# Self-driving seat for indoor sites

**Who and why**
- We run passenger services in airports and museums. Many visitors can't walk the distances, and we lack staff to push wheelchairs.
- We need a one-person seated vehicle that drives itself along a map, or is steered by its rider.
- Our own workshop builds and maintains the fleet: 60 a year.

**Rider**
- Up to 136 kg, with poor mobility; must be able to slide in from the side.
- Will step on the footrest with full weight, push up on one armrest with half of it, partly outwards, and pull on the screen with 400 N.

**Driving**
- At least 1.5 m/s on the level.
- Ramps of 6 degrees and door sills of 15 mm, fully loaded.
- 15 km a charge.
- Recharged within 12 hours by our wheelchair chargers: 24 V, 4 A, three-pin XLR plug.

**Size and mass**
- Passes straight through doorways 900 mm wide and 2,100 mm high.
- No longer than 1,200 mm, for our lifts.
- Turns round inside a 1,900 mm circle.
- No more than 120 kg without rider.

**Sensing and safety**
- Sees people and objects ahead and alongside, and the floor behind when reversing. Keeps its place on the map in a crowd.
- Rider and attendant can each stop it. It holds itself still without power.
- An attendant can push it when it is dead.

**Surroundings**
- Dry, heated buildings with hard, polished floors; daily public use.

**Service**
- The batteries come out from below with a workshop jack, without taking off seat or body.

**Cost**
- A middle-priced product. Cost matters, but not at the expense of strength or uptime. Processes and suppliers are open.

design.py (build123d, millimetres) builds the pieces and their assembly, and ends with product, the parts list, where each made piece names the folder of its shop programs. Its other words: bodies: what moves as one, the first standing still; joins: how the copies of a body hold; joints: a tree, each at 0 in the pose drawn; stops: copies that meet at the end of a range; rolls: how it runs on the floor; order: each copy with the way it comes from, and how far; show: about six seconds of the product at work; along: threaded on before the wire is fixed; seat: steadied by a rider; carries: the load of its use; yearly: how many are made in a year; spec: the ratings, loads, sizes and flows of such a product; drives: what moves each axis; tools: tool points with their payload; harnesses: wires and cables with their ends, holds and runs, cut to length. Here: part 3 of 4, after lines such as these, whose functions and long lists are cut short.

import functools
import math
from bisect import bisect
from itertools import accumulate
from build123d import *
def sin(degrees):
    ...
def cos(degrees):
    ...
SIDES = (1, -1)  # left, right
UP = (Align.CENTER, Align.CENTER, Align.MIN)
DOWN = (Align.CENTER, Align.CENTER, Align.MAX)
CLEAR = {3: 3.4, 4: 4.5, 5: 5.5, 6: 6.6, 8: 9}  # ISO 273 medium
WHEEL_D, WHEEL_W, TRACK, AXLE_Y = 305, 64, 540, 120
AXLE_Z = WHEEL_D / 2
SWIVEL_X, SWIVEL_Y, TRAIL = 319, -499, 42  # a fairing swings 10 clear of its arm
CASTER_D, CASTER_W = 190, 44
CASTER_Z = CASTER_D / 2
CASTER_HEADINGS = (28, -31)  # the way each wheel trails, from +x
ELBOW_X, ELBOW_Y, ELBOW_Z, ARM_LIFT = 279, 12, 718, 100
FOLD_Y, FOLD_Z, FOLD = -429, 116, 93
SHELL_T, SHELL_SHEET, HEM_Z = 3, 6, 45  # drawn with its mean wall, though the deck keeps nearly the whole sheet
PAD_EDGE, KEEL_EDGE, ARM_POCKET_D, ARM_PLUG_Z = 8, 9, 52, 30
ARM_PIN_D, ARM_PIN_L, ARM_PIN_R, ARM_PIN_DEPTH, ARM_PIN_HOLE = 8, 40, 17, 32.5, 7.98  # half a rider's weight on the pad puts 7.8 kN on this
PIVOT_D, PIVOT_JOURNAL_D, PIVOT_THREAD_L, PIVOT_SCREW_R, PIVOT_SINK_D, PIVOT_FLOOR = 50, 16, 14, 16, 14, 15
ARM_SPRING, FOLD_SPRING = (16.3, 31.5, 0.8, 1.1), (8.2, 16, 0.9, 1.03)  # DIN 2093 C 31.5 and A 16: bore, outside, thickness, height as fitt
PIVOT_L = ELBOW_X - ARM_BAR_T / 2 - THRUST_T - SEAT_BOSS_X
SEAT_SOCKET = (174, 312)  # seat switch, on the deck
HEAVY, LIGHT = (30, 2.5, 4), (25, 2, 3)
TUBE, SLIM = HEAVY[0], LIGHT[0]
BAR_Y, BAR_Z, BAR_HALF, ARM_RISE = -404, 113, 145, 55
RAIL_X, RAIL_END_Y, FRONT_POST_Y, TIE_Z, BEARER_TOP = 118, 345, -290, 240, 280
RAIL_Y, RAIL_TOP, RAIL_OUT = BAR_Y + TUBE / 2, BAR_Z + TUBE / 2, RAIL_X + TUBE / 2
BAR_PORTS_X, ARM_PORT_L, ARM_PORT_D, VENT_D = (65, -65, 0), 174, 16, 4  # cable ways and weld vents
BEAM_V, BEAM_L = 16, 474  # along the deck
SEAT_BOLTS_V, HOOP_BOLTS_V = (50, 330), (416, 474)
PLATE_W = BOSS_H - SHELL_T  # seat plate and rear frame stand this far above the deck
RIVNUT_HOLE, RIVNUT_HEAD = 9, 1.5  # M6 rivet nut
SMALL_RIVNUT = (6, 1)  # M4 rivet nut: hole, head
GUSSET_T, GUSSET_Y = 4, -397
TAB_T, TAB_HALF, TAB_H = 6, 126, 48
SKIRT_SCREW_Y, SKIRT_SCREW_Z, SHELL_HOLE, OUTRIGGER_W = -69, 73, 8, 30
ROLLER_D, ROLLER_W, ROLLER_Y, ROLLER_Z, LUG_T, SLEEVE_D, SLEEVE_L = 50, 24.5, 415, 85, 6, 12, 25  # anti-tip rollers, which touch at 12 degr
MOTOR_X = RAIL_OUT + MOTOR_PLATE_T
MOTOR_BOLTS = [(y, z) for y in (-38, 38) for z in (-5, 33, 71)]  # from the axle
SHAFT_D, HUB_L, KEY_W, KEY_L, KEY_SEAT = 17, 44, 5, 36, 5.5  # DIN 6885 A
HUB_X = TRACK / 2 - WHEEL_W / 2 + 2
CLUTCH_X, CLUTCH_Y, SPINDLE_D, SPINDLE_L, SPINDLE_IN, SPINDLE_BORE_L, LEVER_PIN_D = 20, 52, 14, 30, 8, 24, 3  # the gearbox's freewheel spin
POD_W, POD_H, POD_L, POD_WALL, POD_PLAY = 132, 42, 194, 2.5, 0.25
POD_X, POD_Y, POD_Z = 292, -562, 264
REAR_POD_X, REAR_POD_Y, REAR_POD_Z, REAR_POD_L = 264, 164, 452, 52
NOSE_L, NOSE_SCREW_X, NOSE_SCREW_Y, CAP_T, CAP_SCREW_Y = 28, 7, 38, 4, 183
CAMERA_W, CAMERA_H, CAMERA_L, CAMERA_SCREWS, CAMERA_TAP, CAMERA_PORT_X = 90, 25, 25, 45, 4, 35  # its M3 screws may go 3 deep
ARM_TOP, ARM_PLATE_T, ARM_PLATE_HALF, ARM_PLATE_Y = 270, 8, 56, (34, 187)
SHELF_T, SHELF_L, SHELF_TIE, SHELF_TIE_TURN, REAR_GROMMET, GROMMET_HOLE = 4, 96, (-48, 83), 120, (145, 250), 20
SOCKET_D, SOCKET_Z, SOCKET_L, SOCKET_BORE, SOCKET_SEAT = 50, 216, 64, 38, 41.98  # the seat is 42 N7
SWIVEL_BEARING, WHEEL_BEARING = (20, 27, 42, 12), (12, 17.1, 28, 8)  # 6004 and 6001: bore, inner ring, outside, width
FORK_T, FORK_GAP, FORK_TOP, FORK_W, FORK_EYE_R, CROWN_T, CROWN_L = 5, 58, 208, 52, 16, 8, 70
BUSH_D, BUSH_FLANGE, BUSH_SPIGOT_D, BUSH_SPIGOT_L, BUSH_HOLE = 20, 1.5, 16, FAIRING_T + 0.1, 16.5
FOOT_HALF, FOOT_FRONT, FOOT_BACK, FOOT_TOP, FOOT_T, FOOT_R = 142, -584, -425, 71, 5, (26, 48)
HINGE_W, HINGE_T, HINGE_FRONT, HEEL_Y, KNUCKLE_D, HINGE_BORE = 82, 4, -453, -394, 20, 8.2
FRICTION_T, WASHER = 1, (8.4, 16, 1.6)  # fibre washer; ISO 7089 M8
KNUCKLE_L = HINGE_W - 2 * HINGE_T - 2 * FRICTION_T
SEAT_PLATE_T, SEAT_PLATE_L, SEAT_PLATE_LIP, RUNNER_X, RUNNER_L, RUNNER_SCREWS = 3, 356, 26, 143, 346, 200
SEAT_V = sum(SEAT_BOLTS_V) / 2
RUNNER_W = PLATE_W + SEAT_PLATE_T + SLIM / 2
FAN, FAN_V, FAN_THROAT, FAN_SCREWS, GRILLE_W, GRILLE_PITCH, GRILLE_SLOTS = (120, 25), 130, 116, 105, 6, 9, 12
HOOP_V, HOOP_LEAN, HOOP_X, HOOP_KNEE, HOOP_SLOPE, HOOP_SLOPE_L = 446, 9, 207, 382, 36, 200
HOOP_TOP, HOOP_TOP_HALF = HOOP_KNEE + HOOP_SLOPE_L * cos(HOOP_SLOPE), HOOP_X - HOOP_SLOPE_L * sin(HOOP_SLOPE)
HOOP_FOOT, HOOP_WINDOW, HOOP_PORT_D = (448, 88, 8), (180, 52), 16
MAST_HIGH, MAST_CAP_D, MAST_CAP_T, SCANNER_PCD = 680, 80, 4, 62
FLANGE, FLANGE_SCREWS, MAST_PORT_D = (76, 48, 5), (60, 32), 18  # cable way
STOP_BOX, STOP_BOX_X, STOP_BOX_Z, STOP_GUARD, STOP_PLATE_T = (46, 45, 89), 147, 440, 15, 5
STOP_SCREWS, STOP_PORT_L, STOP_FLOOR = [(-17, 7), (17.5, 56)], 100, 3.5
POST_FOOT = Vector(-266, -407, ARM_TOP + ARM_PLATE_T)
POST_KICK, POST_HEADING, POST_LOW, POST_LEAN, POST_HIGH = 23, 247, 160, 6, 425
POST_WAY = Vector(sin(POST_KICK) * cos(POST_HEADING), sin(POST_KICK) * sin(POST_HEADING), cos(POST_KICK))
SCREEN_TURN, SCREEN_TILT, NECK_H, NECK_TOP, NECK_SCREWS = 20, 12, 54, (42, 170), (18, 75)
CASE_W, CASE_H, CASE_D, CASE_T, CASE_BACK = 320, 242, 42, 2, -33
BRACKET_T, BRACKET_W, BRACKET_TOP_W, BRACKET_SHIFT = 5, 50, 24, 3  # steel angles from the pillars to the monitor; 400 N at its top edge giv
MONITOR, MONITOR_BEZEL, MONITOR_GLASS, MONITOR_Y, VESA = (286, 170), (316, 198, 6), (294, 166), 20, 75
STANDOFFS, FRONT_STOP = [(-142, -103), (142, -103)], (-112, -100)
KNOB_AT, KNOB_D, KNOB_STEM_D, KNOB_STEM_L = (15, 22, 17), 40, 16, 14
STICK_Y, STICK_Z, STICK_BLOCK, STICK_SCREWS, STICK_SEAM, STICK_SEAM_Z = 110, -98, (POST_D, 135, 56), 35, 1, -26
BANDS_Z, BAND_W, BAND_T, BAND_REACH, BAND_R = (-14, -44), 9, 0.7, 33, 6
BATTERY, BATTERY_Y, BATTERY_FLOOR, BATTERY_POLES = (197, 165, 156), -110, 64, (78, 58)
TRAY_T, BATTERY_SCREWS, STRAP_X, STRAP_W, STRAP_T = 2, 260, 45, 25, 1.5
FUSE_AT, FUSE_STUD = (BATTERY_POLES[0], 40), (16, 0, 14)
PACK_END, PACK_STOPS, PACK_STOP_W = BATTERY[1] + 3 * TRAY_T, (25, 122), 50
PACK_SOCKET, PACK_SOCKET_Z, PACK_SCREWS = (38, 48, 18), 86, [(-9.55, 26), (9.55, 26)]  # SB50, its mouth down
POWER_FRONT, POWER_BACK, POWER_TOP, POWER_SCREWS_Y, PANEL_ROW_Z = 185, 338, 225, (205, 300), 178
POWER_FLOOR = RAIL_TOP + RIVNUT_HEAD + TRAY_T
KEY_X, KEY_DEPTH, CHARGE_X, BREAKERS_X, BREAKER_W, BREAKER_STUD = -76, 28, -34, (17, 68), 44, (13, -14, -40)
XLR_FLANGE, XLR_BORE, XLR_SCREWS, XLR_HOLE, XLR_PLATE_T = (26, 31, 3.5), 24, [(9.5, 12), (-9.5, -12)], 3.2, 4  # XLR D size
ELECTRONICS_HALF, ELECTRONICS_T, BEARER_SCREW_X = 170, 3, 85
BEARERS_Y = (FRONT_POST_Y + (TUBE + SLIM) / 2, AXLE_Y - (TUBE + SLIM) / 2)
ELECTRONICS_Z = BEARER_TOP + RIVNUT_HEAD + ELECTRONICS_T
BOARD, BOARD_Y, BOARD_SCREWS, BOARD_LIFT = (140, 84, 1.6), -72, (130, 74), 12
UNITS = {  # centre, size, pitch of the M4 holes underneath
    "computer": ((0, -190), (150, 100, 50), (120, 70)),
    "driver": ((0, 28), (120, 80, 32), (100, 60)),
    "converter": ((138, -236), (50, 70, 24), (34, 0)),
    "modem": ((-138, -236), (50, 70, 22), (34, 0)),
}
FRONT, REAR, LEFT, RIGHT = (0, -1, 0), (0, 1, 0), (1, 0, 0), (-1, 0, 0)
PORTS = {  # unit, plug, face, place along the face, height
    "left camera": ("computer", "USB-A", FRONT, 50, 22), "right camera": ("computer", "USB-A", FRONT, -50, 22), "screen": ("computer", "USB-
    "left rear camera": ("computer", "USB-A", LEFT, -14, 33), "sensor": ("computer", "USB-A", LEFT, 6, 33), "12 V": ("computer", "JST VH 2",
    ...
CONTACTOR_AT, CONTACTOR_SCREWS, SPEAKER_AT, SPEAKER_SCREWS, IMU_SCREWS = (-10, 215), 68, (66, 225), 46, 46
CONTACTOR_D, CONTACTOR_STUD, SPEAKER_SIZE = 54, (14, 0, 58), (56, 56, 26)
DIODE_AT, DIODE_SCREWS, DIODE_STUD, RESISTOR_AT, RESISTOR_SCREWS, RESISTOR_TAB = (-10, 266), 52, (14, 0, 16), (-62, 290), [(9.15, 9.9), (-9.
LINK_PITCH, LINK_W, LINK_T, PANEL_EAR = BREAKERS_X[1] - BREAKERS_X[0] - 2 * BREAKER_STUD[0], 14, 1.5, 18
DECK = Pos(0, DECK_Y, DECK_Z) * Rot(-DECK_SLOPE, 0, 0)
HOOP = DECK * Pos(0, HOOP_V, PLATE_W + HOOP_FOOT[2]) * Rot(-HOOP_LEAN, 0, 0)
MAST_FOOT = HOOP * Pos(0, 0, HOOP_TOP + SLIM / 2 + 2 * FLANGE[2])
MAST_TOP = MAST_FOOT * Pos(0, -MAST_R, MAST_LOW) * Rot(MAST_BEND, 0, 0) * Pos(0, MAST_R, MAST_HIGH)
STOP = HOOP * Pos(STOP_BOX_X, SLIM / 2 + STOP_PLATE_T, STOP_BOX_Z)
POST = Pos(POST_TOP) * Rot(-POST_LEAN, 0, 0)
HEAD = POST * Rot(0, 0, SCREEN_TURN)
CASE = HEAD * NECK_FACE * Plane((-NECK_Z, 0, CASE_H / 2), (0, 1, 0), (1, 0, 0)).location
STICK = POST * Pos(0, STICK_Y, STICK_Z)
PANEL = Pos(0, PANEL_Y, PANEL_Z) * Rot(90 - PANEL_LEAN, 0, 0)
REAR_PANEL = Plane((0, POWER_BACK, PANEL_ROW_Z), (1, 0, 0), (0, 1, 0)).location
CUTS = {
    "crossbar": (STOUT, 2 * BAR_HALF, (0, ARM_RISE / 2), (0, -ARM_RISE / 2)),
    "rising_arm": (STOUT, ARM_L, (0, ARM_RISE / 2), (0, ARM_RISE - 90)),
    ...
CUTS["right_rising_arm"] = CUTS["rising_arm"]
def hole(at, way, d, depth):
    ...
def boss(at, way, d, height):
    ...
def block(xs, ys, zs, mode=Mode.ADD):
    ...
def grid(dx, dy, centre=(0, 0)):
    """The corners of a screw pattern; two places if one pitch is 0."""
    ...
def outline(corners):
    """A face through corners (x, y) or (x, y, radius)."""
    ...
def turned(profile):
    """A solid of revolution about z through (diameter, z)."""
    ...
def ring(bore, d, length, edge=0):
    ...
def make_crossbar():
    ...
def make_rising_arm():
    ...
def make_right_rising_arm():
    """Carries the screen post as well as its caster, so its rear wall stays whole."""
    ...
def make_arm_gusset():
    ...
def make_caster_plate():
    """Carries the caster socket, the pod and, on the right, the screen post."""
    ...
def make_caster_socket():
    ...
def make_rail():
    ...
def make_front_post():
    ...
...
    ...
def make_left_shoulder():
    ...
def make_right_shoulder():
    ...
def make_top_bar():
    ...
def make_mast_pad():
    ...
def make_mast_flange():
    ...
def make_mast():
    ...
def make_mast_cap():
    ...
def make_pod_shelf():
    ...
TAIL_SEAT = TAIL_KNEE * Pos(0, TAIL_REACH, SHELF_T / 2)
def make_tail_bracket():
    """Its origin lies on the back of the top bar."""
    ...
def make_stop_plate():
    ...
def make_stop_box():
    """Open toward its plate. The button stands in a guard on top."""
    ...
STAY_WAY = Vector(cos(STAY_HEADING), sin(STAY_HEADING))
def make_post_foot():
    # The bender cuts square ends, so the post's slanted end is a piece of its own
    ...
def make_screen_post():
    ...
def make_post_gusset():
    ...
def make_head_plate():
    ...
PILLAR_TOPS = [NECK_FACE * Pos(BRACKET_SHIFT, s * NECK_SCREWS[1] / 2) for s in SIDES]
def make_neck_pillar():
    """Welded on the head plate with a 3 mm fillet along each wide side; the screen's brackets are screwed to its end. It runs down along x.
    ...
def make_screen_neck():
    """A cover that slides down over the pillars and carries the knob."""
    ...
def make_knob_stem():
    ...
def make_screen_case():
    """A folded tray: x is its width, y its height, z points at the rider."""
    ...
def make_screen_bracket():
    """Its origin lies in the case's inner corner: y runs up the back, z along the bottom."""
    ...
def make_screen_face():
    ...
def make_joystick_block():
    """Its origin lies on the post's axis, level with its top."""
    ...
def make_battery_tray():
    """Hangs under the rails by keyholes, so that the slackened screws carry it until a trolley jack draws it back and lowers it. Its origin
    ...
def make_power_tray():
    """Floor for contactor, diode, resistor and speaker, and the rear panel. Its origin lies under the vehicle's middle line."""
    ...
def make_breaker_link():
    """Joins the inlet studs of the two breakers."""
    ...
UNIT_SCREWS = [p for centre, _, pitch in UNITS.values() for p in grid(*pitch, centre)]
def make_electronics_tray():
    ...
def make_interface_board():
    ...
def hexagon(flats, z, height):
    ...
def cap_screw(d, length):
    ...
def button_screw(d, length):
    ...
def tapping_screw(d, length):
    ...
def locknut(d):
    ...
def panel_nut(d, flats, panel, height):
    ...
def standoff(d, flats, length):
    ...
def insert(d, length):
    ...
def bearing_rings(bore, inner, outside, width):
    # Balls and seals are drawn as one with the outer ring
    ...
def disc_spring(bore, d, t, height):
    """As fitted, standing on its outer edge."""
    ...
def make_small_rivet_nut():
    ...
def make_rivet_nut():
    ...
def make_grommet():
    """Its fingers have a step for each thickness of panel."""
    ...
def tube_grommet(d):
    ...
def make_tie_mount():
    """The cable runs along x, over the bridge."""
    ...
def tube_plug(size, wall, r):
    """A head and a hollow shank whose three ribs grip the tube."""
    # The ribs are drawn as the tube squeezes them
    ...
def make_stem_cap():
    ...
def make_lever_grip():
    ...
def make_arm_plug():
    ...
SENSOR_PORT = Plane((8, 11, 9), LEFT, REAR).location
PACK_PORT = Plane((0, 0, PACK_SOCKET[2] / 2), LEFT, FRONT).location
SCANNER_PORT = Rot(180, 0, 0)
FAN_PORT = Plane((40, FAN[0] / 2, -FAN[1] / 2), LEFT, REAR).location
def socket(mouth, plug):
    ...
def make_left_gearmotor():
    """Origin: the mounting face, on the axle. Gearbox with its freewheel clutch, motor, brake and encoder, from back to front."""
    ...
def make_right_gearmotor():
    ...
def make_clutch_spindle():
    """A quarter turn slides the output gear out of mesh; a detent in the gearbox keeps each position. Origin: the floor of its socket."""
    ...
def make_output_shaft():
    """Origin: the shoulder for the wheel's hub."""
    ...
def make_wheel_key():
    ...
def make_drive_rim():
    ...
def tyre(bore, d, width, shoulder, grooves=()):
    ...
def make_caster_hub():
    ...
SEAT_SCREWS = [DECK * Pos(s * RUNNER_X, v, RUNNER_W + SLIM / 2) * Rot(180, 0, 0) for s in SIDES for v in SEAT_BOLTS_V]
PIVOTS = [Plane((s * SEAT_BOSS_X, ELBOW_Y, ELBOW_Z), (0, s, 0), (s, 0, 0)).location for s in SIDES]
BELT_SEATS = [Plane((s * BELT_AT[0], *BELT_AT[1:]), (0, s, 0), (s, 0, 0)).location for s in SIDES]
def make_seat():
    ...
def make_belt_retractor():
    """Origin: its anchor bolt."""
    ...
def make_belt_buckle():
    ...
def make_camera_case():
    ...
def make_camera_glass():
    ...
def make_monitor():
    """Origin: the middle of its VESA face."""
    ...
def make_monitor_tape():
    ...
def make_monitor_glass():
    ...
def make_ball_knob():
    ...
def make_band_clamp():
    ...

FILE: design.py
def make_joystick_base():
    with BuildPart() as base:
        with BuildSketch():
            RectangleRounded(45, 45, 5)
        extrude(amount=3)
        add(turned([(0, -36), (30, -36), (30, 3), (40, 3), (40, 8), (33, 11), (37, 14), (28, 18), (31, 21), (24, 24), (21, 24), (10, 10), (0, 10)]))
        with Locations((0, 0, 8)):
            Sphere(7.05, mode=Mode.SUBTRACT)
        with GridLocations(STICK_SCREWS, STICK_SCREWS, 2, 2):
            Hole(1.6)
    return base.part


def make_joystick_lever():
    """Origin: its ball."""
    with BuildPart() as lever:
        add(turned([(0, 0), (5, 0), (5, 25), (30, 26), (30, 29), (19, 34), (15, 62), (0, 62)]))
        fillet(lever.edges().filter_by(GeomType.CIRCLE).sort_by(Axis.Z)[-1], 6)
        Sphere(7)
    return lever.part


def make_stop_body():
    return turned([(0, -9.5), (16, -9.5), (16, 0), (20, 0), (20, 4), (18, 5), (13.4, 5), (13.4, 0.2), (0, 0.2)])


def make_stop_head():
    with BuildPart() as head:
        add(turned([(0, 4.2), (13.1, 4.2), (13.1, 13), (30, 13), (30, 27), (0, 27)]))
        fillet(head.edges().filter_by(GeomType.CIRCLE).sort_by(Axis.Z)[-1], 7)
    return head.part


STOP_TABS = grid(8.8, 13.3)


def make_stop_contacts():
    with BuildPart() as contacts:
        block((-10, 10), (-10, 10), (-15.5, -9.5))
        fillet(contacts.edges().filter_by(Axis.Z), 2)
        block((-8.7, 8.7), (-8.9, 8.9), (-28, -15.5))
        for x, y in STOP_TABS:
            block((x - 1.4, x + 1.4), (y - 0.25, y + 0.25), (-34, -28))
    return contacts.part


def make_key_switch():
    with BuildPart() as switch:
        add(turned([(0, -KEY_DEPTH), (20, -KEY_DEPTH), (20, -16), (22, -16), (22, 0), (30, 0), (30, 7), (27, 9), (19.2, 9), (19.2, -10), (0, -10)]))
        for s in SIDES:
            block((s * 5 - 0.4, s * 5 + 0.4), (-2.4, 2.4), (-KEY_DEPTH - 7, -KEY_DEPTH))
    return switch.part


def make_key():
    with BuildPart() as key:
        boss((0, 0, -10), (0, 0, 1), 19, 21)
        with BuildSketch(Plane.YZ):
            add(outline([(-4, 10), (4, 10), (4, 20), (11, 22, 2), (11, 42, 6), (-11, 42, 6), (-11, 22, 2), (-4, 20)]))
        extrude(amount=1.2, both=True)
    return key.part


def terminal(at, way=(0, 0, 1), nut=True):
    """An M6 stud on its pad, with the nut drawn over the room for the lugs. at: the face under the lugs."""
    with Locations(Plane(at, z_dir=way)):
        Cylinder(7, 4, align=DOWN)
        Cylinder(3, 10, align=UP)
        if nut:
            add(hexagon(10, 3, 5))


def make_breaker(inlet):
    """The nut of its inlet stud, on that side, is a piece of its own, over the link."""
    with BuildPart() as breaker:
        block((-BREAKER_W / 2, BREAKER_W / 2), (-10, 14), (-50, -TRAY_T))
        boss((0, 0, -TRAY_T), (0, 0, 1), 12, 11)
        boss((0, 0, 0), (0, 0, 1), 7, 16)
        for s in SIDES:
            terminal((s * BREAKER_STUD[0], *BREAKER_STUD[1:]), (0, -1, 0), s != inlet)
    return breaker.part


def make_charge_socket():
    with BuildPart() as body:
        with BuildSketch():
            RectangleRounded(*XLR_FLANGE)
        extrude(amount=2)
        boss((0, 0, 0), (0, 0, -1), 23.6, 24)
        with Locations((0, 0, -12)):
            add(ring(16, 19.4, 14), mode=Mode.SUBTRACT)
        for x, y in ((-4, 0), (4, 0), (0, 4)):
            hole((x, y, 2), (0, 0, -1), 2.5, 12)
        with Locations(*XLR_SCREWS):
            Hole(1.6)
    return body.part


def make_socket_plate():
    with BuildPart() as plate:
        with BuildSketch():
            RectangleRounded(*XLR_FLANGE)
            Circle(XLR_BORE / 2, mode=Mode.SUBTRACT)
            with Locations(*XLR_SCREWS):
                Circle(1.5, mode=Mode.SUBTRACT)
        extrude(amount=-XLR_PLATE_T)
    return plate.part


def make_contactor():
    with BuildPart() as contactor:
        with BuildSketch():
            SlotOverall(CONTACTOR_SCREWS + 14, 18)
        extrude(amount=10)
        Cylinder(CONTACTOR_D / 2, CONTACTOR_STUD[2] - 4, align=UP)
        for s in SIDES:
            terminal((s * CONTACTOR_STUD[0], *CONTACTOR_STUD[1:]))
            hole((s * CONTACTOR_SCREWS / 2, 0, 0), (0, 0, 1), 4, 10)
    return contactor.part


def make_speaker():
    with BuildPart() as speaker:
        with BuildSketch():
            RectangleRounded(*SPEAKER_SIZE[:2], 5)
        extrude(amount=SPEAKER_SIZE[2])
        Cone(21, 8, 8, align=UP, mode=Mode.SUBTRACT)
        for x, y in grid(SPEAKER_SCREWS, SPEAKER_SCREWS):
            hole((x, y, 0), (0, 0, 1), 4, 10)
    return speaker.part


def make_fan():
    """Origin: the middle of its inlet."""
    # Frame and impeller are one solid
    size, depth = FAN
    with BuildPart() as fan:
        with BuildSketch():
            RectangleRounded(size, size, 6)
            Circle(FAN_THROAT / 2, mode=Mode.SUBTRACT)
        extrude(amount=-depth)
        boss((0, 0, -depth), (0, 0, 1), 42, depth - 3)
        with Locations((0, 0, -depth)), PolarLocations(0, 2, 45, 180):
            Box(size, 5, 3, align=UP)
        with Locations((0, 0, -depth / 2)), PolarLocations(36, 7):
            Box(38, 20, 1.5, rotation=(40, 0, 0))
        with GridLocations(FAN_SCREWS, FAN_SCREWS, 2, 2):
            Hole(CLEAR[4] / 2)
        socket(FAN_PORT, "JST XH 2")
    return fan.part


def make_return_diode():
    with BuildPart() as module:
        with BuildSketch():
            RectangleRounded(DIODE_SCREWS + 12, 20, 3)
        extrude(amount=DIODE_STUD[2] - 4)
        for s in SIDES:
            terminal((s * DIODE_STUD[0], *DIODE_STUD[1:]))
            hole((s * DIODE_SCREWS / 2, 0, 0), (0, 0, 1), 4, 10)
    return module.part


def make_precharge_resistor():
    with BuildPart() as resistor:
        Box(28, 13, 14, align=UP)
        fillet(resistor.edges().filter_by(Axis.X).group_by(Axis.Z)[-1], 4)
        for s, (x, y) in zip(SIDES, RESISTOR_SCREWS):
            block((x - 4.5, x + 4.5), (0, y + 4 * s), (0, 2))
            hole((x, y, 0), (0, 0, 1), 3.2, 2)
            boss((0, 0, RESISTOR_TAB[2]), (s, 0, 0), 3, RESISTOR_TAB[0])
    return resistor.part


def make_battery():
    with BuildPart() as battery:
        Box(*BATTERY, align=UP)
        fillet(battery.edges().filter_by(Axis.Z), 5)
        for s in SIDES:
            terminal((s * BATTERY_POLES[0], BATTERY_POLES[1], BATTERY[2] + 4))
    return battery.part


def make_battery_fuse():
    with BuildPart() as holder:
        with BuildSketch():
            RectangleRounded(54, 22, 4)
        extrude(amount=FUSE_STUD[2] - 4)
        Box(12, 14, FUSE_STUD[2] + 5, align=UP)
        for s in SIDES:
            terminal((s * FUSE_STUD[0], *FUSE_STUD[1:]))
    return holder.part


def make_pack_socket():
    """Origin: on the face that it is screwed to, at its mouth; the leads leave toward +y."""
    w, length, h = PACK_SOCKET
    with BuildPart() as housing:
        block((-w / 2, w / 2), (0, length), (0, h))
        fillet(housing.edges().filter_by(Axis.Y), 1)
        socket(PACK_PORT, "SB50")
        block((-1, 1), (0, length), (0, h))  # wall between the poles
        for x, y in PACK_SCREWS:
            hole((x, y, 0), (0, 0, 1), 3.7, h)
    return housing.part


def make_battery_strap():
    with BuildPart() as strap:
        with BuildSketch(Plane.YZ):
            with Locations((0, (BATTERY[2] - TRAY_T) / 2)):
                RectangleRounded(2 * (BATTERY[1] + STRAP_T), BATTERY[2] + TRAY_T + 2 * STRAP_T, STRAP_T)
                Rectangle(2 * BATTERY[1], BATTERY[2] + TRAY_T, mode=Mode.SUBTRACT)
        extrude(amount=STRAP_W / 2, both=True)
        with Locations((0, 0, BATTERY[2])):
            Box(STRAP_W + 6, 40, 9, align=UP)  # cam buckle
    return strap.part


def port_place(port):
    owner, _, out, along, z = PORTS[port]
    w, depth, _ = UNITS[owner][1]
    row = Vector(abs(out[1]), abs(out[0]))
    return Plane(Vector(out[0] * w / 2, out[1] * depth / 2, z) + row * along, row, out).location


def electronics_unit(name, fins=0):
    _, (w, depth, h), pitch = UNITS[name]
    with BuildPart() as unit:
        Box(w, depth, h, align=UP)
        fillet(unit.edges().filter_by(Axis.Z), 3)
        if fins:
            with Locations((0, 0, h)), GridLocations((w - 10) / fins, 0, fins, 1):
                Box((w - 10) / fins - 3, depth, h / 3, mode=Mode.SUBTRACT)
        for x, y in grid(*pitch):
            hole((x, y, 0), (0, 0, 1), 4, 10)
        for port, (owner, plug, *_) in PORTS.items():
            if owner == name:
                socket(port_place(port), plug)
    return unit.part


def make_inertial_sensor():
    with BuildPart() as sensor:
        Box(IMU_SCREWS + 10, 22, 3, align=UP)
        Box(36, 22, 16, align=UP)
        with GridLocations(IMU_SCREWS, 0, 2, 1):
            Hole(CLEAR[4] / 2)
        socket(SENSOR_PORT, "USB-C")
    return sensor.part


SCANNER_SCREWS = [(SCANNER_PCD / 2 * cos(a), SCANNER_PCD / 2 * sin(a)) for a in range(0, 360, 90)]


def make_scanner():
    with BuildPart() as scanner:
        add(turned([(0, 0), (78, 0), (78, 24), (70, 26), (66, 48), (70, 49), (70, 58), (0, 58)]))
        fillet(scanner.edges().filter_by(GeomType.CIRCLE).sort_by(Axis.Z)[-1], 5)
        for x, y in SCANNER_SCREWS:
            hole((x, y, 0), (0, 0, 1), 4, 10)
        socket(SCANNER_PORT, "RJ45")
    return scanner.part


# ---------------------------------------------------------------- places

FLIP = Rot(180, 0, 0)
UPRIGHT = Rot(90, 0, 0)  # a flat piece stands across the vehicle
HANDS = [Rot(0, 0, 0), Rot(0, 0, 180)]
TURNED_OVER = [Rot(0, 0, 0), Rot(0, 180, 0)]


def outward(x, y, z):
    """On the left and on the right, with z pointing away from the middle and y up."""
    return [Plane((s * x, y, z), (0, s, 0), (s, 0, 0)).location for s in SIDES]


def standing(x, y):
    return Plane((x, y, RAIL_TOP), (0, 0, 1), (0, 1, 0)).location


def along_hoop(s, x, z, slope):
    return HOOP * Plane((s * x, 0, z), (-s * sin(slope), 0, cos(slope)), (-s * cos(slope), 0, -sin(slope))).location


CASTERS = [Pos(s * SWIVEL_X, SWIVEL_Y) * Rot(0, 0, heading) for s, heading in zip(SIDES, CASTER_HEADINGS)]
CASTER_HUBS = [c * Pos(TRAIL, 0, CASTER_Z) * UPRIGHT for c in CASTERS]
CASTER_SIDES = [hub * turn for hub in CASTER_HUBS for turn in TURNED_OVER]
SWIVEL_SEATS = [c * Pos(0, 0, z) for c in CASTERS for z in (SOCKET_Z, SOCKET_Z + SOCKET_L - SWIVEL_BEARING[3])]
HUBS = outward(HUB_X, AXLE_Y, AXLE_Z)
ROLLERS = outward(RAIL_OUT + LUG_T, ROLLER_Y, ROLLER_Z)
LEVERS = [Plane((s * (MOTOR_X + CLUTCH_X), LEVER_START, PANEL_ROW_Z), RIGHT, REAR).location for s in SIDES]
PODS = [Pos(s * POD_X, POD_Y, POD_Z) for s in SIDES]
REAR_PODS = [Pos(s * REAR_POD_X, REAR_POD_Y, REAR_POD_Z) for s in SIDES]
TAIL_BRACKET = HOOP * Pos(0, SLIM / 2, HOOP_TOP)
TAIL_POD = TAIL_BRACKET * TAIL_SEAT * HANDS[1] * Pos(0, -NOSE_SCREW_Y, POD_H / 2)
CAMERAS = [pod * turn for pod, turn in zip(PODS + REAR_PODS, 2 * TURNED_OVER[::-1])] + [TAIL_POD]
FOLD_AXIS = Pos(0, FOLD_Y, FOLD_Z) * Rot(0, 90, 0)
FOLD_STACK = FOLD_AXIS * FLIP * Pos(0, 0, HINGE_W / 2 + WASHER[2])
FOOT = Pos(0, FOOT_BACK, FOOT_TOP)
ARMS = [Plane((s * ELBOW_X, ELBOW_Y, ELBOW_Z), (0, -1, 0), (-1, 0, 0)).location for s in SIDES]
BATTERIES = Pos(0, BATTERY_Y, BATTERY_FLOOR)
PACK = BATTERIES * Plane((0, PACK_END, PACK_SOCKET_Z), RIGHT, REAR).location
FUSE = BATTERIES * Pos(*FUSE_AT, BATTERY[2]) * Rot(0, 0, 90)
ELECTRONICS = Pos(0, 0, ELECTRONICS_Z)
BOARD_POSTS = [ELECTRONICS * Pos(p) for p in grid(*BOARD_SCREWS, (0, BOARD_Y))]
TRAY_NUTS = ([Pos(x, y, RAIL_TOP - TUBE) * FLIP for x, y in grid(2 * RAIL_X, BATTERY_SCREWS, (0, BATTERY_Y))] + [Pos(s * RAIL_X, y, RAIL_TOP) for s in SIDES for y in POWER_SCREWS_Y]
             + [Pos(s * BEARER_SCREW_X, y, BEARER_TOP) for y in BEARERS_Y for s in SIDES])
RUNNER_NUTS = [DECK * outward(RUNNER_X + SLIM / 2, SEAT_V + s * RUNNER_SCREWS / 2, RUNNER_W)[k] for k in (0, 1) for s in SIDES]
SMALL_PLUGS = [*(p for y in BEARERS_Y for p in outward(CUTS["bearer"][1] / 2, y, BEARER_TOP - SLIM / 2)),
               *(DECK * Pos(s * RUNNER_X, SEAT_V + e * RUNNER_L / 2, RUNNER_W) * Rot(-90 * e, 0, 0) for s in SIDES for e in SIDES)]
TUBE_PORTS = [Plane((x, RAIL_Y, BAR_Z), LEFT, REAR).location for x in BAR_PORTS_X]
ARM_ROOTS = [Pos(0, BAR_Y, BAR_Z) * h * Pos(BAR_HALF, 0) * Rot(0, -ARM_RISE, 0) for h in HANDS]
ARM_PORTS = [Plane((s * (BAR_HALF + ARM_PORT_L * cos(ARM_RISE)), BAR_Y - TUBE / 2, BAR_Z + ARM_PORT_L * sin(ARM_RISE)), LEFT, FRONT).location for s in SIDES]
STOPS = [CASE * Pos(*FRONT_STOP, CASE_D + CASE_T), STOP * Pos(0, STOP_BOX[1] / 2, STOP_BOX[2] - STOP_GUARD)]
KEY_SWITCH, CHARGE_SOCKET, *BREAKERS = (REAR_PANEL * Pos(x, 0) for x in (KEY_X, CHARGE_X, *BREAKERS_X))
LINK = BREAKERS[0] * Pos(BREAKER_STUD) * Pos(LINK_PITCH / 2, 0) * UPRIGHT
CONTACTOR, SPEAKER, IMU = Pos(*CONTACTOR_AT, POWER_FLOOR), Pos(*SPEAKER_AT, POWER_FLOOR), Pos(0, AXLE_Y, TIE_Z + TUBE / 2 + SMALL_RIVNUT[1])
MONITOR_BACK = CASE * Pos(0, MONITOR_Y, CASE_T + BRACKET_T)
KNOB = HEAD * Pos(KNOB_AT) * Rot(0, 90, 0)
FAN_SEAT = DECK * Pos(0, FAN_V, PLATE_W)
DIODE, RESISTOR = Pos(*DIODE_AT, POWER_FLOOR), Pos(*RESISTOR_AT, POWER_FLOOR)

TIE_MOUNTS = {  # what each sticks on, and where
    "plus": ("Battery-2", BATTERIES * Pos(0, -45, BATTERY[2]) * Rot(0, 0, 90)),
    "pack": ("Battery-1", BATTERIES * Pos(0, BATTERY[1] - 45, BATTERY[2]) * Rot(0, 0, 90)),
    **{name: ("Cross member-2", Plane((x, AXLE_Y + TUBE / 2, TIE_Z), (0, 0, 1), REAR).location) for name, x in (("left", 76), ("B+", -22), ("B-", -46), ("right", -76))},
    "post": ("Bearer-1", Plane((-50, BEARERS_Y[0] - SLIM / 2, BEARER_TOP - SLIM / 2), (0, 0, 1), FRONT).location),
    "seat": ("Seat beam-1", DECK * Pos(RAIL_X, SEAT_SOCKET[1], -SHELL_T - TUBE) * FLIP),
    "screen": ("Screen bracket-2", CASE * Pos(-52, -92, CASE_T + BRACKET_T)),
}


def each(places, piece, offset=Location()):
    return [place * offset * piece for place in places]


def rise(z):
    return Pos(0, 0, z)


if __name__ == "__main__":
    swivel_inner, swivel_outer = bearing_rings(*SWIVEL_BEARING)
    wheel_inner, wheel_outer = bearing_rings(*WHEEL_BEARING)
    assembly = Compound(children=[
        Pos(-BAR_HALF, BAR_Y, BAR_Z) * make_crossbar(),  # Crossbar-1
        ARM_ROOTS[0] * make_rising_arm(),  # Rising arm-1
        ARM_ROOTS[1] * make_right_rising_arm(),  # Right rising arm-1
        *each([Pos(0, GUSSET_Y) * h for h in HANDS], make_arm_gusset(), UPRIGHT),  # Arm gusset
        *each([p * rise(ARM_TOP + ARM_PLATE_T / 2 - POD_Z) * t for p, t in zip(PODS, TURNED_OVER)], make_caster_plate()),  # Caster plate
        *each(CASTERS, make_caster_socket(), rise(SOCKET_Z)),  # Caster socket
        FOLD_AXIS * rise(-KNUCKLE_L / 2) * make_knuckle(),  # Knuckle-1
        *each([Pos(s * RAIL_X, RAIL_Y, BAR_Z) for s in SIDES], make_rail(), Rot(0, 0, 90)),  # Rail
        *each([Pos(0, RAIL_END_Y - 25, BAR_Z), Pos(0, AXLE_Y, TIE_Z)], make_cross_member(), Pos(TUBE / 2 - RAIL_X, 0)),  # Cross member
        *each([standing(s * RAIL_X, FRONT_POST_Y) for s in SIDES], make_front_post()),  # Front post
        *each([standing(s * RAIL_X, AXLE_Y) for s in SIDES], make_rear_post()),  # Rear post
        *each([DECK * Pos(s * RAIL_X, BEAM_V, -SHELL_T - TUBE / 2) for s in SIDES], make_seat_beam(), Rot(0, 0, 90)),  # Seat beam
        *each(DECK_BOSSES, make_deck_boss(), rise(-SHELL_T) * FLIP),  # Deck boss
        *each([Pos(-CUTS["bearer"][1] / 2, y, BEARER_TOP - SLIM / 2) for y in BEARERS_Y], make_bearer()),  # Bearer
        *each(outward(RAIL_OUT, AXLE_Y, AXLE_Z), make_motor_plate()),  # Motor plate
        *each([Plane.YZ.offset(s * (RAIL_OUT + LUG_T / 2)).location for s in SIDES], make_roller_lug(), Pos(ROLLER_Y, ROLLER_Z)),  # Roller lug
        PANEL * rise(-SHELL_T - TAB_T) * make_panel_tab(),  # Panel tab-1
        *each([Pos(0, SKIRT_SCREW_Y) * h for h in HANDS], make_outrigger()),  # Outrigger
        Pos(POST_FOOT) * Rot(0, 0, POST_HEADING) * Rot(0, POST_KICK - 90, 0) * make_post_foot(),  # Post foot-1
        Pos(POST_FOOT) * make_screen_post(),  # Screen post-1
        Plane(POST_FOOT, STAY_WAY, STAY_WAY.cross(POST_WAY)).location * make_post_gusset(),  # Post gusset-1
        HEAD * make_head_plate(),  # Head plate-1
        *each([HEAD * p for p in PILLAR_TOPS], make_neck_pillar(), Rot(0, 90, 0)),  # Neck pillar
        *each(TRAY_NUTS + RUNNER_NUTS, make_rivet_nut()),  # Rivet nut
        *each([place for _, place in TIE_MOUNTS.values()], make_tie_mount()),  # Tie mount
        *each([Pos(s * RAIL_X, RAIL_END_Y, BAR_Z) for s in SIDES], tube_plug(*HEAVY), Rot(-90, 0, 0)),  # Tube plug
        *each(TUBE_PORTS, tube_grommet(GROMMET_HOLE)),  # Tube grommet
        *each(ARM_PORTS, tube_grommet(ARM_PORT_D)),  # Small tube grommet
        *each(SMALL_PLUGS, tube_plug(*LIGHT)),  # Small tube plug
        *each(ROLLERS, make_roller(), rise((SLEEVE_L - ROLLER_W) / 2)),  # Roller
        *each(ROLLERS, make_roller_sleeve()),  # Roller sleeve
        *each(ROLLERS, ring(*WASHER), rise(SLEEVE_L)),  # Roller washer
        *each(ROLLERS, cap_screw(8, 45), rise(SLEEVE_L + WASHER[2])),  # Roller screw
        *each(ROLLERS, locknut(8), rise(-LUG_T) * FLIP),  # Roller nut

        Pos(MOTOR_X, AXLE_Y, AXLE_Z) * make_left_gearmotor(),  # Left gearmotor-1
        Pos(-MOTOR_X, AXLE_Y, AXLE_Z) * make_right_gearmotor(),  # Right gearmotor-1
        *each([p * Pos(b) for p in outward(RAIL_OUT, AXLE_Y, AXLE_Z) for b in MOTOR_BOLTS], cap_screw(8, 20), FLIP),  # Motor screw
        *each(HUBS, make_output_shaft()),  # Output shaft
        *each(HUBS, make_wheel_key(), Pos(KEY_SEAT, 0, HUB_L / 2) * Rot(0, 90, 0)),  # Wheel key
        *each(HUBS, make_drive_rim()),  # Drive rim
        *each(outward(TRACK / 2, AXLE_Y, AXLE_Z), tyre(210, WHEEL_D, WHEEL_W, 18, (-7, 7))),  # Drive tyre
        *each(HUBS, ring(13, 24, 2.5), rise(HUB_L)),  # Wheel washer
        *each(HUBS, locknut(12), rise(HUB_L + 2.5)),  # Wheel nut
        *each(LEVERS, make_clutch_spindle()),  # Clutch spindle
        *each(LEVERS, make_freewheel_lever()),  # Freewheel lever
        *each(LEVERS, ring(LEVER_PIN_D - 1.2, LEVER_PIN_D + 0.04, SPINDLE_D, 0.3), Pos(0, SPINDLE_D / 2, SPINDLE_BORE_L / 2) * UPRIGHT),  # Lever pin
        *each(LEVERS, make_lever_grip(), Pos(LEVER_LINE[-1]) * Rot(-90, 0, 0)),  # Lever grip

        *each(SWIVEL_SEATS, swivel_outer),  # Swivel bearing outer
        *each(SWIVEL_SEATS, swivel_inner),  # Swivel bearing inner
        *each(CASTERS, make_stem_spacer(), rise(SOCKET_Z + SWIVEL_BEARING[3])),  # Stem spacer
        *each(CASTERS, make_fork_crown(), rise(FORK_TOP)),  # Fork crown
        *each([c * UPRIGHT * rise(s * (FORK_GAP + FORK_T) / 2) for c in CASTERS for s in SIDES], make_fork_cheek()),  # Fork cheek
        *each(CASTERS, make_stem(), rise(FORK_TOP)),  # Stem
        *each(CASTERS, make_fork_collar(), rise(FORK_TOP)),  # Fork collar
        *each(CASTERS, make_stem_washer(), rise(SOCKET_Z + SOCKET_L)),  # Stem washer
        *each(CASTERS, locknut(10), rise(SOCKET_Z + SOCKET_L + RINGS["stem_washer"][2])),  # Stem nut
        *each(CASTERS, make_stem_cap(), rise(POD_Z + POD_H / 2)),  # Stem cap
        *each(CASTER_HUBS, make_caster_hub()),  # Caster hub
        *each(CASTER_HUBS, tyre(132, CASTER_D, CASTER_W, 17)),  # Caster tyre
        *each(CASTER_SIDES, wheel_outer, rise(CASTER_W / 2 - WHEEL_BEARING[3])),  # Wheel bearing outer
        *each(CASTER_SIDES, wheel_inner, rise(CASTER_W / 2 - WHEEL_BEARING[3])),  # Wheel bearing inner
        *each(CASTER_HUBS, make_hub_spacer(), rise(WHEEL_BEARING[3] - CASTER_W / 2)),  # Hub spacer
        *each(CASTER_SIDES, make_side_spacer(), rise(CASTER_W / 2)),  # Side spacer
        *each(CASTER_HUBS, make_caster_axle(), rise(-AXLE_L / 2)),  # Caster axle
        *each(CASTER_SIDES[0::2], make_near_fairing(), Pos(0, -CASTER_Z)),  # Near fairing
        *each(CASTER_SIDES[1::2], make_far_fairing(), Pos(0, -CASTER_Z)),  # Far fairing
        *each(CASTER_SIDES, make_fairing_bush(), rise(FORK_GAP / 2 + FORK_T + BUSH_SPIGOT_L) * FLIP),  # Fairing bush
        *each(CASTER_SIDES, button_screw(6, 16), rise(FORK_GAP / 2 + FORK_T + BUSH_SPIGOT_L + BUSH_FLANGE)),  # Axle screw

        FOOT * make_footplate(),  # Footplate-1
        FOOT * make_left_rim(),  # Left rim-1
        FOOT * make_right_rim(),  # Right rim-1
        Pos(0, FOLD_Y, FOLD_Z) * make_foot_hinge(),  # Foot hinge-1
        *each(outward(KNUCKLE_L / 2, FOLD_Y, FOLD_Z), ring(WASHER[0], KNUCKLE_D, FRICTION_T)),  # Fold friction washer
        *each(outward(HINGE_W / 2, FOLD_Y, FOLD_Z), ring(*WASHER)),  # Fold washer
        FOLD_AXIS * rise(HINGE_W / 2 + WASHER[2]) * cap_screw(8, 100),  # Fold bolt-1
        *each([FOLD_STACK * rise(k * FOLD_SPRING[2]) for k in range(3)], disc_spring(*FOLD_SPRING)),  # Fold spring
        FOLD_STACK * rise(2 * FOLD_SPRING[2] + FOLD_SPRING[3]) * locknut(8),  # Fold nut-1

        PODS[0] * make_left_pod(),  # Left pod-1
        PODS[1] * make_right_pod(),  # Right pod-1
        *each(PODS, make_pod_cap()),  # Pod cap
        *each([p * Pos(-s * NOSE_SCREW_X, CAP_SCREW_Y, -POD_H / 2) for p, s in zip(PODS, SIDES)], tapping_screw(2.9, 13), FLIP),  # Pod cap screw
        *each([p * Pos(s * NOSE_SCREW_X, NOSE_SCREW_Y, -POD_H / 2) for p in PODS for s in SIDES], cap_screw(3, 35), FLIP),  # Nose screw
        REAR_PODS[0] * make_left_rear_pod(),  # Left rear pod-1
        *each([REAR_PODS[1], TAIL_POD], make_right_rear_pod()),  # Right rear pod
        *each([p * Pos(s * NOSE_SCREW_X, NOSE_SCREW_Y, -POD_H / 2 - SHELF_T) for p in (*REAR_PODS, TAIL_POD) for s in SIDES], tapping_screw(4.2, 19), FLIP),  # Rear pod screw
        *each([*PODS, *REAR_PODS, TAIL_POD], make_camera_nose()),  # Camera nose
        *each(CAMERAS, make_camera_case()),  # Camera
        *each(CAMERAS, make_camera_glass()),  # Camera glass
        *each([c * Pos(s * CAMERA_SCREWS / 2, NOSE_L) for c in CAMERAS for s in SIDES], button_screw(3, 6), Rot(-90, 0, 0)),  # Camera screw

        BATTERIES * make_battery_tray(),  # Battery tray-1
        *each([BATTERIES * h for h in HANDS], make_battery(), Pos(0, BATTERY[1] / 2)),  # Battery
        *each([BATTERIES * Pos(s * STRAP_X, 0) for s in SIDES], make_battery_strap()),  # Battery strap
        FUSE * make_battery_fuse(),  # Battery fuse-1
        PACK * make_pack_socket(),  # Pack socket-1
        *each([PACK * Pos(*p, -TRAY_T) for p in PACK_SCREWS], button_screw(3, 25), FLIP),  # Pack screw
        *each([PACK * Pos(*p, PACK_SOCKET[2]) for p in PACK_SCREWS], locknut(3)),  # Pack nut
        *each(TRAY_NUTS[:8], button_screw(6, 20), rise(RIVNUT_HEAD + TRAY_T)),  # Tray screw
        *each(TRAY_NUTS[8:], button_screw(6, 20), rise(RIVNUT_HEAD + ELECTRONICS_T)),  # Tray screw
        Location() * make_power_tray(),  # Power tray-1
        CONTACTOR * make_contactor(),  # Contactor-1
        SPEAKER * make_speaker(),  # Speaker-1
        *each([Pos(*p, POWER_FLOOR - TRAY_T) for p in grid(CONTACTOR_SCREWS, 0, CONTACTOR_AT) + grid(DIODE_SCREWS, 0, DIODE_AT) + grid(SPEAKER_SCREWS, SPEAKER_SCREWS, SPEAKER_AT)], button_screw(4, 10), FLIP),  # Power screw
        DIODE * make_return_diode(),  # Return diode-1
        RESISTOR * make_precharge_resistor(),  # Precharge resistor-1
        *each([RESISTOR * Pos(*p, 2) for p in RESISTOR_SCREWS], button_screw(3, 10)),  # Resistor screw
        *each([RESISTOR * Pos(*p, -TRAY_T) for p in RESISTOR_SCREWS], locknut(3), FLIP),  # Resistor nut
        BREAKERS[0] * make_breaker(1),  # Drive breaker-1
        BREAKERS[1] * make_breaker(-1),  # Control breaker-1
        *each(BREAKERS, panel_nut(12, 15, 0, 3), FLIP),  # Breaker nut
        LINK * make_breaker_link(),  # Breaker link-1
        *each([LINK * Pos(s * LINK_PITCH / 2, 0, LINK_T) for s in SIDES], locknut(6)),  # Link nut
        CHARGE_SOCKET * make_charge_socket(),  # Charge socket-1
        *each([CHARGE_SOCKET * Pos(*p, 2) for p in XLR_SCREWS], button_screw(3, 8)),  # Socket screw
        CHARGE_SOCKET * rise(-TRAY_T) * make_socket_plate(),  # Socket plate-1
        KEY_SWITCH * make_key_switch(),  # Key switch-1
        KEY_SWITCH * panel_nut(22, 26, TRAY_T, 4.8),  # Key switch nut-1
        KEY_SWITCH * make_key(),  # Key-1
        ELECTRONICS * make_electronics_tray(),  # Electronics tray-1
        ELECTRONICS * Pos(UNITS["computer"][0]) * electronics_unit("computer", 14),  # Computer-1
        ELECTRONICS * Pos(UNITS["driver"][0]) * electronics_unit("driver", 11),  # Motor driver-1
        ELECTRONICS * Pos(UNITS["converter"][0]) * electronics_unit("converter", 5),  # Converter-1
        ELECTRONICS * Pos(UNITS["modem"][0]) * electronics_unit("modem"),  # Modem-1
        *each([ELECTRONICS * Pos(*p, -ELECTRONICS_T) for p in UNIT_SCREWS], button_screw(4, 10), FLIP),  # Unit screw
        *each(BOARD_POSTS, standoff(3, 5.5, BOARD_LIFT)),  # Board standoff
        *each(BOARD_POSTS, button_screw(3, 8), rise(-ELECTRONICS_T) * FLIP),  # Standoff screw
        ELECTRONICS * Pos(0, BOARD_Y, BOARD_LIFT) * make_interface_board(),  # Interface board-1
        *each(BOARD_POSTS, button_screw(3, 6), rise(BOARD_LIFT + BOARD[2])),  # Board screw
        IMU * make_inertial_sensor(),  # Inertial sensor-1
        *each([IMU * Pos(s * IMU_SCREWS / 2, 0, 3) for s in SIDES], button_screw(4, 16)),  # Sensor screw
        *each([IMU * Pos(s * IMU_SCREWS / 2, 0, -SMALL_RIVNUT[1]) for s in SIDES], make_small_rivet_nut()),  # Small rivet nut

        Location() * make_shell(),  # Shell-1
        *each(GROMMET_SEATS, make_grommet()),  # Grommet
        *each(SHELL_SEATS, ring(6.4, 20, 1.5)),  # Shell washer
        *each(SHELL_SEATS, button_screw(6, 12), rise(1.5)),  # Shell screw

        DECK * Pos(0, HOOP_V, PLATE_W) * make_hoop_foot(),  # Hoop foot-1
        *each([DECK * Pos(s * RAIL_X, v, PLATE_W + HOOP_FOOT[2]) for s in SIDES for v in HOOP_BOLTS_V], button_screw(8, 20)),  # Hoop screw
        along_hoop(1, HOOP_X, 0, 0) * make_left_upright(),  # Left upright-1
        along_hoop(-1, HOOP_X, 0, 0) * make_right_upright(),  # Right upright-1
        along_hoop(1, HOOP_X, HOOP_KNEE, HOOP_SLOPE) * make_left_shoulder(),  # Left shoulder-1
        along_hoop(-1, HOOP_X, HOOP_KNEE, HOOP_SLOPE) * make_right_shoulder(),  # Right shoulder-1
        along_hoop(1, HOOP_TOP_HALF, HOOP_TOP, 90) * make_top_bar(),  # Top bar-1
        *each([p * rise(-(POD_H + SHELF_T) / 2) * t for p, t in zip(REAR_PODS, TURNED_OVER)], make_pod_shelf()),  # Pod shelf
        TAIL_BRACKET * make_tail_bracket(),  # Tail bracket-1
        STOP * UPRIGHT * make_stop_plate(),  # Stop plate-1
        STOP * make_stop_box(),  # Stop box-1
        *each([STOP * Pos(x, STOP_BOX[1], z) for x, z in STOP_SCREWS], cap_screw(4, 50), Rot(-90, 0, 0)),  # Stop box screw
        MAST_FOOT * rise(-2 * FLANGE[2]) * make_mast_pad(),  # Mast pad-1
        MAST_FOOT * rise(-FLANGE[2]) * make_mast_flange(),  # Mast flange-1
        *each([MAST_FOOT * Pos(p) for p in grid(*FLANGE_SCREWS)], cap_screw(5, 10)),  # Mast screw
        MAST_FOOT * make_mast(),  # Mast-1
        MAST_TOP * make_mast_cap(),  # Mast cap-1
        MAST_TOP * rise(MAST_CAP_T) * make_scanner(),  # Scanner-1
        *each([MAST_TOP * Pos(p) for p in SCANNER_SCREWS], button_screw(4, 10), FLIP),  # Scanner screw

        DECK * Pos(0, SEAT_V, PLATE_W) * make_seat_plate(),  # Seat plate-1
        *each([DECK * Pos(s * RAIL_X, v, PLATE_W + SEAT_PLATE_T) for s in SIDES for v in SEAT_BOLTS_V], button_screw(8, 16)),  # Seat plate screw
        FAN_SEAT * make_fan(),  # Fan-1
        *each([FAN_SEAT * Pos(*p, SEAT_PLATE_T) for p in grid(FAN_SCREWS, FAN_SCREWS)], button_screw(4, 35)),  # Fan screw
        *each([FAN_SEAT * Pos(*p, -FAN[1]) for p in grid(FAN_SCREWS, FAN_SCREWS)], locknut(4), FLIP),  # Fan nut
        *each([DECK * Pos(s * RUNNER_X, SEAT_V, RUNNER_W) * Rot(0, 0, 90 * s) for s in SIDES], make_seat_runner(), Pos(-RUNNER_L / 2, 0)),  # Seat runner
        *each(RUNNER_NUTS, button_screw(6, 20), rise(RIVNUT_HEAD + SEAT_PLATE_T)),  # Runner screw
        *each(SEAT_SCREWS, cap_screw(8, 16), rise(LIGHT[1])),  # Seat screw
        Location() * make_seat(),  # Seat-1
        BELT_SEATS[0] * make_belt_retractor(),  # Belt retractor-1
        BELT_SEATS[1] * make_belt_buckle(),  # Belt buckle-1
        *each(BELT_SEATS, cap_screw(8, 20), rise(3)),  # Belt screw
        *each(PIVOTS, make_arm_pivot()),  # Arm pivot
        *each([p * Pos(s * PIVOT_SCREW_R, 0, PIVOT_FLOOR) for p in PIVOTS for s in SIDES], cap_screw(8, 30)),  # Pivot screw
        *each(PIVOTS, turned([(0, 0), (ARM_PIN_D - 1, 0), (ARM_PIN_D, 1), (ARM_PIN_D, ARM_PIN_L), (0, ARM_PIN_L)]), Pos(0, -ARM_PIN_R, PIVOT_L - ARM_PIN_DEPTH)),  # Arm stop pin
        *each(PIVOTS, make_arm_friction_disc(), rise(PIVOT_L)),  # Arm friction disc
        *each(ARMS, make_arm_bar()),  # Arm bar
        *each(ARMS, make_palm_plate(), PALM_SEAT),  # Palm plate
        *each(ARMS, make_arm_pad()),  # Arm pad
        *each([p * rise(PIVOT_NECK - ARM_SPRING[3]) * turn for p in PIVOTS for turn in TURNED_OVER[::-1]], disc_spring(*ARM_SPRING)),  # Arm spring
        *each(PIVOTS, ring(8.4, 24, 2), rise(PIVOT_NECK)),  # Arm washer
        *each(PIVOTS, locknut(8), rise(PIVOT_NECK + 2)),  # Arm nut
        *each(outward(ELBOW_X + ARM_PLUG_Z, ELBOW_Y, ELBOW_Z), make_arm_plug()),  # Arm plug

        HEAD * make_screen_neck(),  # Screen neck-1
        *each([HEAD * p * Pos(s * NECK_SCREWS[0] / 2, 0) for p in PILLAR_TOPS for s in SIDES], button_screw(5, 20), rise(CASE_T + BRACKET_T)),  # Bracket screw
        KNOB * insert(8, 12),  # Knob insert-1
        KNOB * make_knob_stem(),  # Knob stem-1
        KNOB * rise(KNOB_STEM_L) * make_ball_knob(),  # Ball knob-1
        CASE * make_screen_case(),  # Screen case-1
        *each([CASE * Pos(*p, CASE_T) for p in STANDOFFS], standoff(4, 7, CASE_D - CASE_T)),  # Case standoff
        *each([CASE * Pos(p) for p in STANDOFFS], button_screw(4, 10), FLIP),  # Case screw
        *each([CASE * Pos(s * VESA / 2, CASE_T - CASE_H / 2, CASE_T) for s in SIDES], make_screen_bracket()),  # Screen bracket
        *each([CASE * Pos(p) for p in grid(VESA, VESA, (0, MONITOR_Y))], button_screw(4, 16), FLIP),  # Monitor screw
        CASE * rise(CASE_D) * make_screen_face(),  # Screen face-1
        *each([CASE * Pos(*p, CASE_D + CASE_T) for p in STANDOFFS], button_screw(4, 10)),  # Face screw
        MONITOR_BACK * make_monitor(),  # Monitor-1
        MONITOR_BACK * make_monitor_tape(),  # Monitor tape-1
        MONITOR_BACK * make_monitor_glass(),  # Monitor glass-1
        *each(STOPS, make_stop_body()),  # Stop body
        *each(STOPS, make_stop_head()),  # Stop head
        *each([STOPS[0], STOPS[1] * rise(CASE_T - STOP_FLOOR)], panel_nut(16, 19, CASE_T, 4)),  # Stop nut
        *each(STOPS, make_stop_contacts()),  # Stop contacts
        POST * rise(STICK_Z) * make_joystick_block(),  # Joystick block-1
        *each([POST * rise(STICK_Z + z) for z in BANDS_Z], make_band_clamp()),  # Band clamp
        STICK * make_joystick_base(),  # Joystick base-1
        STICK * rise(8) * make_joystick_lever(),  # Joystick lever-1
        *each([STICK * Pos(*p, 3) for p in grid(STICK_SCREWS, STICK_SCREWS)], tapping_screw(2.9, 13)),  # Joystick screw
    ])

# ---------------------------------------------------------------- pieces

STEEL, STRONG, ALLOY, TURNING, ALUMINIUM = "mild steel S235", "structural steel S355", "alloy steel 42CrMo4", "free-cutting steel 11SMnPb30", "aluminium 5052-H32"
BLACK, ZINC, PLASTIC, WHITE = "black paint", "zinc steel", "black plastic", "white plastic"


def made(material, finish, *names):
    return {name: {"folder": name.lower().replace(" ", "_"), "material": material, "finish": finish} for name in names}


def standard(size, *names, **more):
    return {name: {"bought": size, **more} for name in names}


def unit(description, material, finish, grams, threads=None, **more):
    return {"bought": description, "material": material, "finish": finish, "grams": grams, **({"threads": threads} if threads else {}), **more}


def point(place, x=0, y=0, z=0):
    return [round(v, 3) for v in (place * Pos(x, y, z)).position]


def way(place, x=0, y=0, z=0):
    return [round(v, 6) for v in ((place * Pos(x, y, z)).position - place.position).normalized()]


def thread(d, pitch, start, end, male=False):
    return {"male": male, "d": d, "pitch": pitch, "from": list(start), "to": list(end)}

def tapped_m4(places):
    return [thread(4, 0.7, (x, y, 0), (x, y, 10)) for x, y in places]


GEARMOTOR = "wheelchair DC gear motor 24 V 350 W 3000 rpm, right-angle 27:1, shaft 17 mm, with freewheel clutch, spring brake 2.2 N m 24 V 6.7 W, winding thermistor and 256-line encoder"
DRIVE_WHEEL, CASTER_WHEEL = "drive wheel 305 x 64, soft non-marking rubber tyre on a foam core, keyed bore 17", "caster wheel 190 x 44, solid polyurethane tyre, for two 6001 bearings"
DEPTH_CAMERA, TOUCH_MONITOR = "stereo depth camera 90 x 25 x 25, USB-C 5 V 3.5 W", "open-frame touch monitor 13.3 inch, USB-C 5 V 8 W, VESA 75"
STOP_BUTTON, KEY_UNIT = "short-body mushroom stop switch for a 16 mm hole, latching, 2 NC 24 V 3 A, solder tabs", "barrel key switch for a 22 mm hole, off-on, 24 V 10 A, 4.8 mm tabs"
JOYSTICK = "two-axis Hall joystick 5 V with two opposed outputs for each axis, centring spring and boot"

PIECES = {
    **made(STRONG, BLACK, "Crossbar", "Rising arm", "Right rising arm", "Rail", "Cross member", "Front post", "Rear post", "Seat beam", "Arm gusset", "Caster plate", "Caster socket", "Knuckle", "Post gusset",
           "Head plate", "Neck pillar", "Footplate", "Left rim", "Right rim", "Foot hinge", "Hoop foot", "Pod shelf", "Stop plate", "Mast pad", "Mast flange", "Mast cap", "Seat plate"),
    **made(STEEL, BLACK, "Deck boss", "Bearer", "Motor plate", "Roller lug", "Panel tab", "Outrigger", "Post foot", "Screen post",
           "Left upright", "Right upright", "Left shoulder", "Right shoulder", "Top bar", "Mast", "Seat runner", "Battery tray", "Power tray", "Tail bracket"),
    **made(STEEL, ZINC, "Fork collar", "Palm plate", "Freewheel lever"),
    **made("copper", "tin", "Breaker link"),
    **made(STRONG, ZINC, "Fork crown", "Fork cheek", "Stem", "Arm bar", "Screen bracket"),
    **made(TURNING, ZINC, "Stem spacer", "Stem washer", "Hub spacer", "Side spacer", "Fairing bush", "Roller sleeve"),
    **made(TURNING, "blackened steel", "Caster axle", "Knob stem"),
    **made(ALLOY, "blackened steel", "Arm pivot"),  # from quenched and tempered bar
    **made(ALUMINIUM, BLACK, "Screen case", "Screen face"),
    **made(ALUMINIUM, "aluminium", "Electronics tray"),
    **made("ABS", WHITE, "Shell", "Near fairing", "Far fairing"),
    **made("ASA", PLASTIC, "Left pod", "Right pod", "Pod cap", "Left rear pod", "Right rear pod", "Camera nose", "Stop box", "Screen neck", "Joystick block"),
    **made("acetal (POM)", PLASTIC, "Roller", "Arm friction disc"),
    **made("foam", "#2c2c2e plastic", "Arm pad"),
    **made("FR4", "green plastic", "Interface board"),
    # Machine screws without a locknut are ordered with a nylon locking patch, DIN 267-28; it is not drawn
    **standard("ISO4762 M3x35", "Nose screw"),
    **standard("ISO4762 M4x50", "Stop box screw", finish="blackened steel"),
    **standard("ISO4762 M5x10", "Mast screw", finish="blackened steel"),
    **standard("ISO4762 M8x16", "Seat screw"),
    **standard("ISO4762 M8x20", "Motor screw", "Belt screw", finish="blackened steel"),
    **standard("ISO4762 M8x30", "Pivot screw"),
    **standard("ISO4762 M8x45", "Roller screw"),
    **standard("ISO7380 M3x6", "Board screw", "Camera screw"),
    **standard("ISO7380 M3x8", "Standoff screw", "Socket screw"),
    **standard("ISO7380 M3x10", "Resistor screw"),
    **standard("ISO7380 M3x25", "Pack screw"),
    **standard("ISO7380 M4x16", "Monitor screw", finish="blackened steel"),
    **standard("ISO7380 M4x16", "Sensor screw"),
    **standard("ISO7380 M4x35", "Fan screw"),
    **standard("ISO7380 M5x20", "Bracket screw"),
    **standard("ISO7380 M4x10", "Power screw", "Unit screw", "Scanner screw", "Case screw", "Face screw", finish="blackened steel"),
    **standard("ISO7380 M6x12", "Shell screw"),
    **standard("ISO7380 M6x16", "Axle screw"),
    **standard("ISO7380 M6x20", "Tray screw", "Runner screw", finish="blackened steel"),
    **standard("ISO7380 M8x16", "Seat plate screw"),
    **standard("ISO7380 M8x20", "Hoop screw", finish="blackened steel"),
    **standard("ISO4762 M8x100", "Fold bolt", finish="blackened steel"),
    **standard("TAPPING 2.9x13", "Pod cap screw", "Joystick screw", finish="blackened steel"),
    **standard("TAPPING 4.2x19", "Rear pod screw"),
    **standard("ISO10511 M3", "Pack nut", "Resistor nut"),
    **standard("ISO10511 M4", "Fan nut"),
    **standard("ISO7040 M6", "Link nut"),
    **standard("ISO7040 M8", "Fold nut", "Arm nut", "Roller nut"),
    **standard("ISO7040 M10", "Stem nut"),
    **standard("ISO7040 M12", "Wheel nut"),
    **standard("ISO7089 M12", "Wheel washer"),
    **standard("ISO7089 M8", "Fold washer", "Roller washer", finish="blackened steel"),
    **standard("INSERT M8x12", "Knob insert"),
    **standard("BEARING 6004", "Swivel bearing inner", "Swivel bearing outer"),
    **standard("BEARING 6001", "Wheel bearing inner", "Wheel bearing outer"),
    "Arm washer": unit("large washer ISO 7093 M8 x 24", ZINC, ZINC, 6),
    "Shell washer": unit("penny washer M6 x 20, black", "steel", "blackened steel", 3.3),
    "Rivet nut": unit("blind rivet nut M6, flat head, sheet 0.5-3, steel", ZINC, ZINC, 4.3, [thread(6, 1, (0, 0, -7.5), (0, 0, -14))]),
    "Small rivet nut": unit("blind rivet nut M4, flat head, sheet 0.5-3, steel", ZINC, ZINC, 1.4, [thread(4, 0.7, (0, 0, -5.5), (0, 0, -10))]),
    "Arm stop pin": unit("hardened dowel pin 8 m6 x 40, steel, ISO 8734", "hardened steel, 60 HRC", "ground steel", 15.8),
    "Arm spring": unit("disc spring 31.5 x 16.3 x 0.8, free height 1.85, 680 N as fitted", "spring steel 51CrV4", "blackened steel", 3.6),
    "Fold spring": unit("disc spring 16 x 8.2 x 0.9, free height 1.25, 860 N as fitted", "spring steel 51CrV4", "blackened steel", 1.1),
    "Fold friction washer": unit("friction washer 8.4 x 20 x 1, vulcanised fibre", "vulcanised fibre", PLASTIC, 0.3),
    "Board standoff": unit("hexagon standoff M3 x 12, female-female, brass", "brass", "brass", 2, [thread(3, 0.5, (0, 0, 0), (0, 0, BOARD_LIFT))]),
    "Case standoff": unit("hexagon standoff M4 x 40, female-female, brass", "brass", "brass", 12.8, [thread(4, 0.7, (0, 0, 0), (0, 0, 10)), thread(4, 0.7, (0, 0, 40), (0, 0, 30))]),
    "Wheel key": unit("parallel key DIN6885 A 5 x 5 x 36, steel C45", "steel C45", "bright steel", 6.9),
    "Tube plug": unit("tube end plug for tube 30 x 30 x 1-2.5", "polyethylene", PLASTIC, 4.9),
    "Small tube plug": unit("ribbed end plug for square tube 25 x 25 x 2", "polyethylene", PLASTIC, 3.5),
    "Grommet": unit("nylon snap-in cable bushing for a 20 mm hole, stepped for panels to 6 mm", "PA6", PLASTIC, 1.5, flexible=True),
    "Tube grommet": unit("slit rubber grommet for a 20 mm hole, 20 x 15, 3.2 mm panel", "rubber", "black rubber", 2),
    "Small tube grommet": unit("slit rubber grommet for a 16 mm hole, 16 x 11, 3.2 mm panel", "rubber", "black rubber", 1.3),
    "Tie mount": unit("self-adhesive cable tie mount 19 x 19", "PA6", PLASTIC, 0.8),
    "Stem cap": unit("raised rubber dust cap for a 29 mm hole", "rubber", "black rubber", 8),
    "Arm plug": unit("flush plug 54 mm with a barb", "polyethylene", "#2c2c2e plastic", 5),
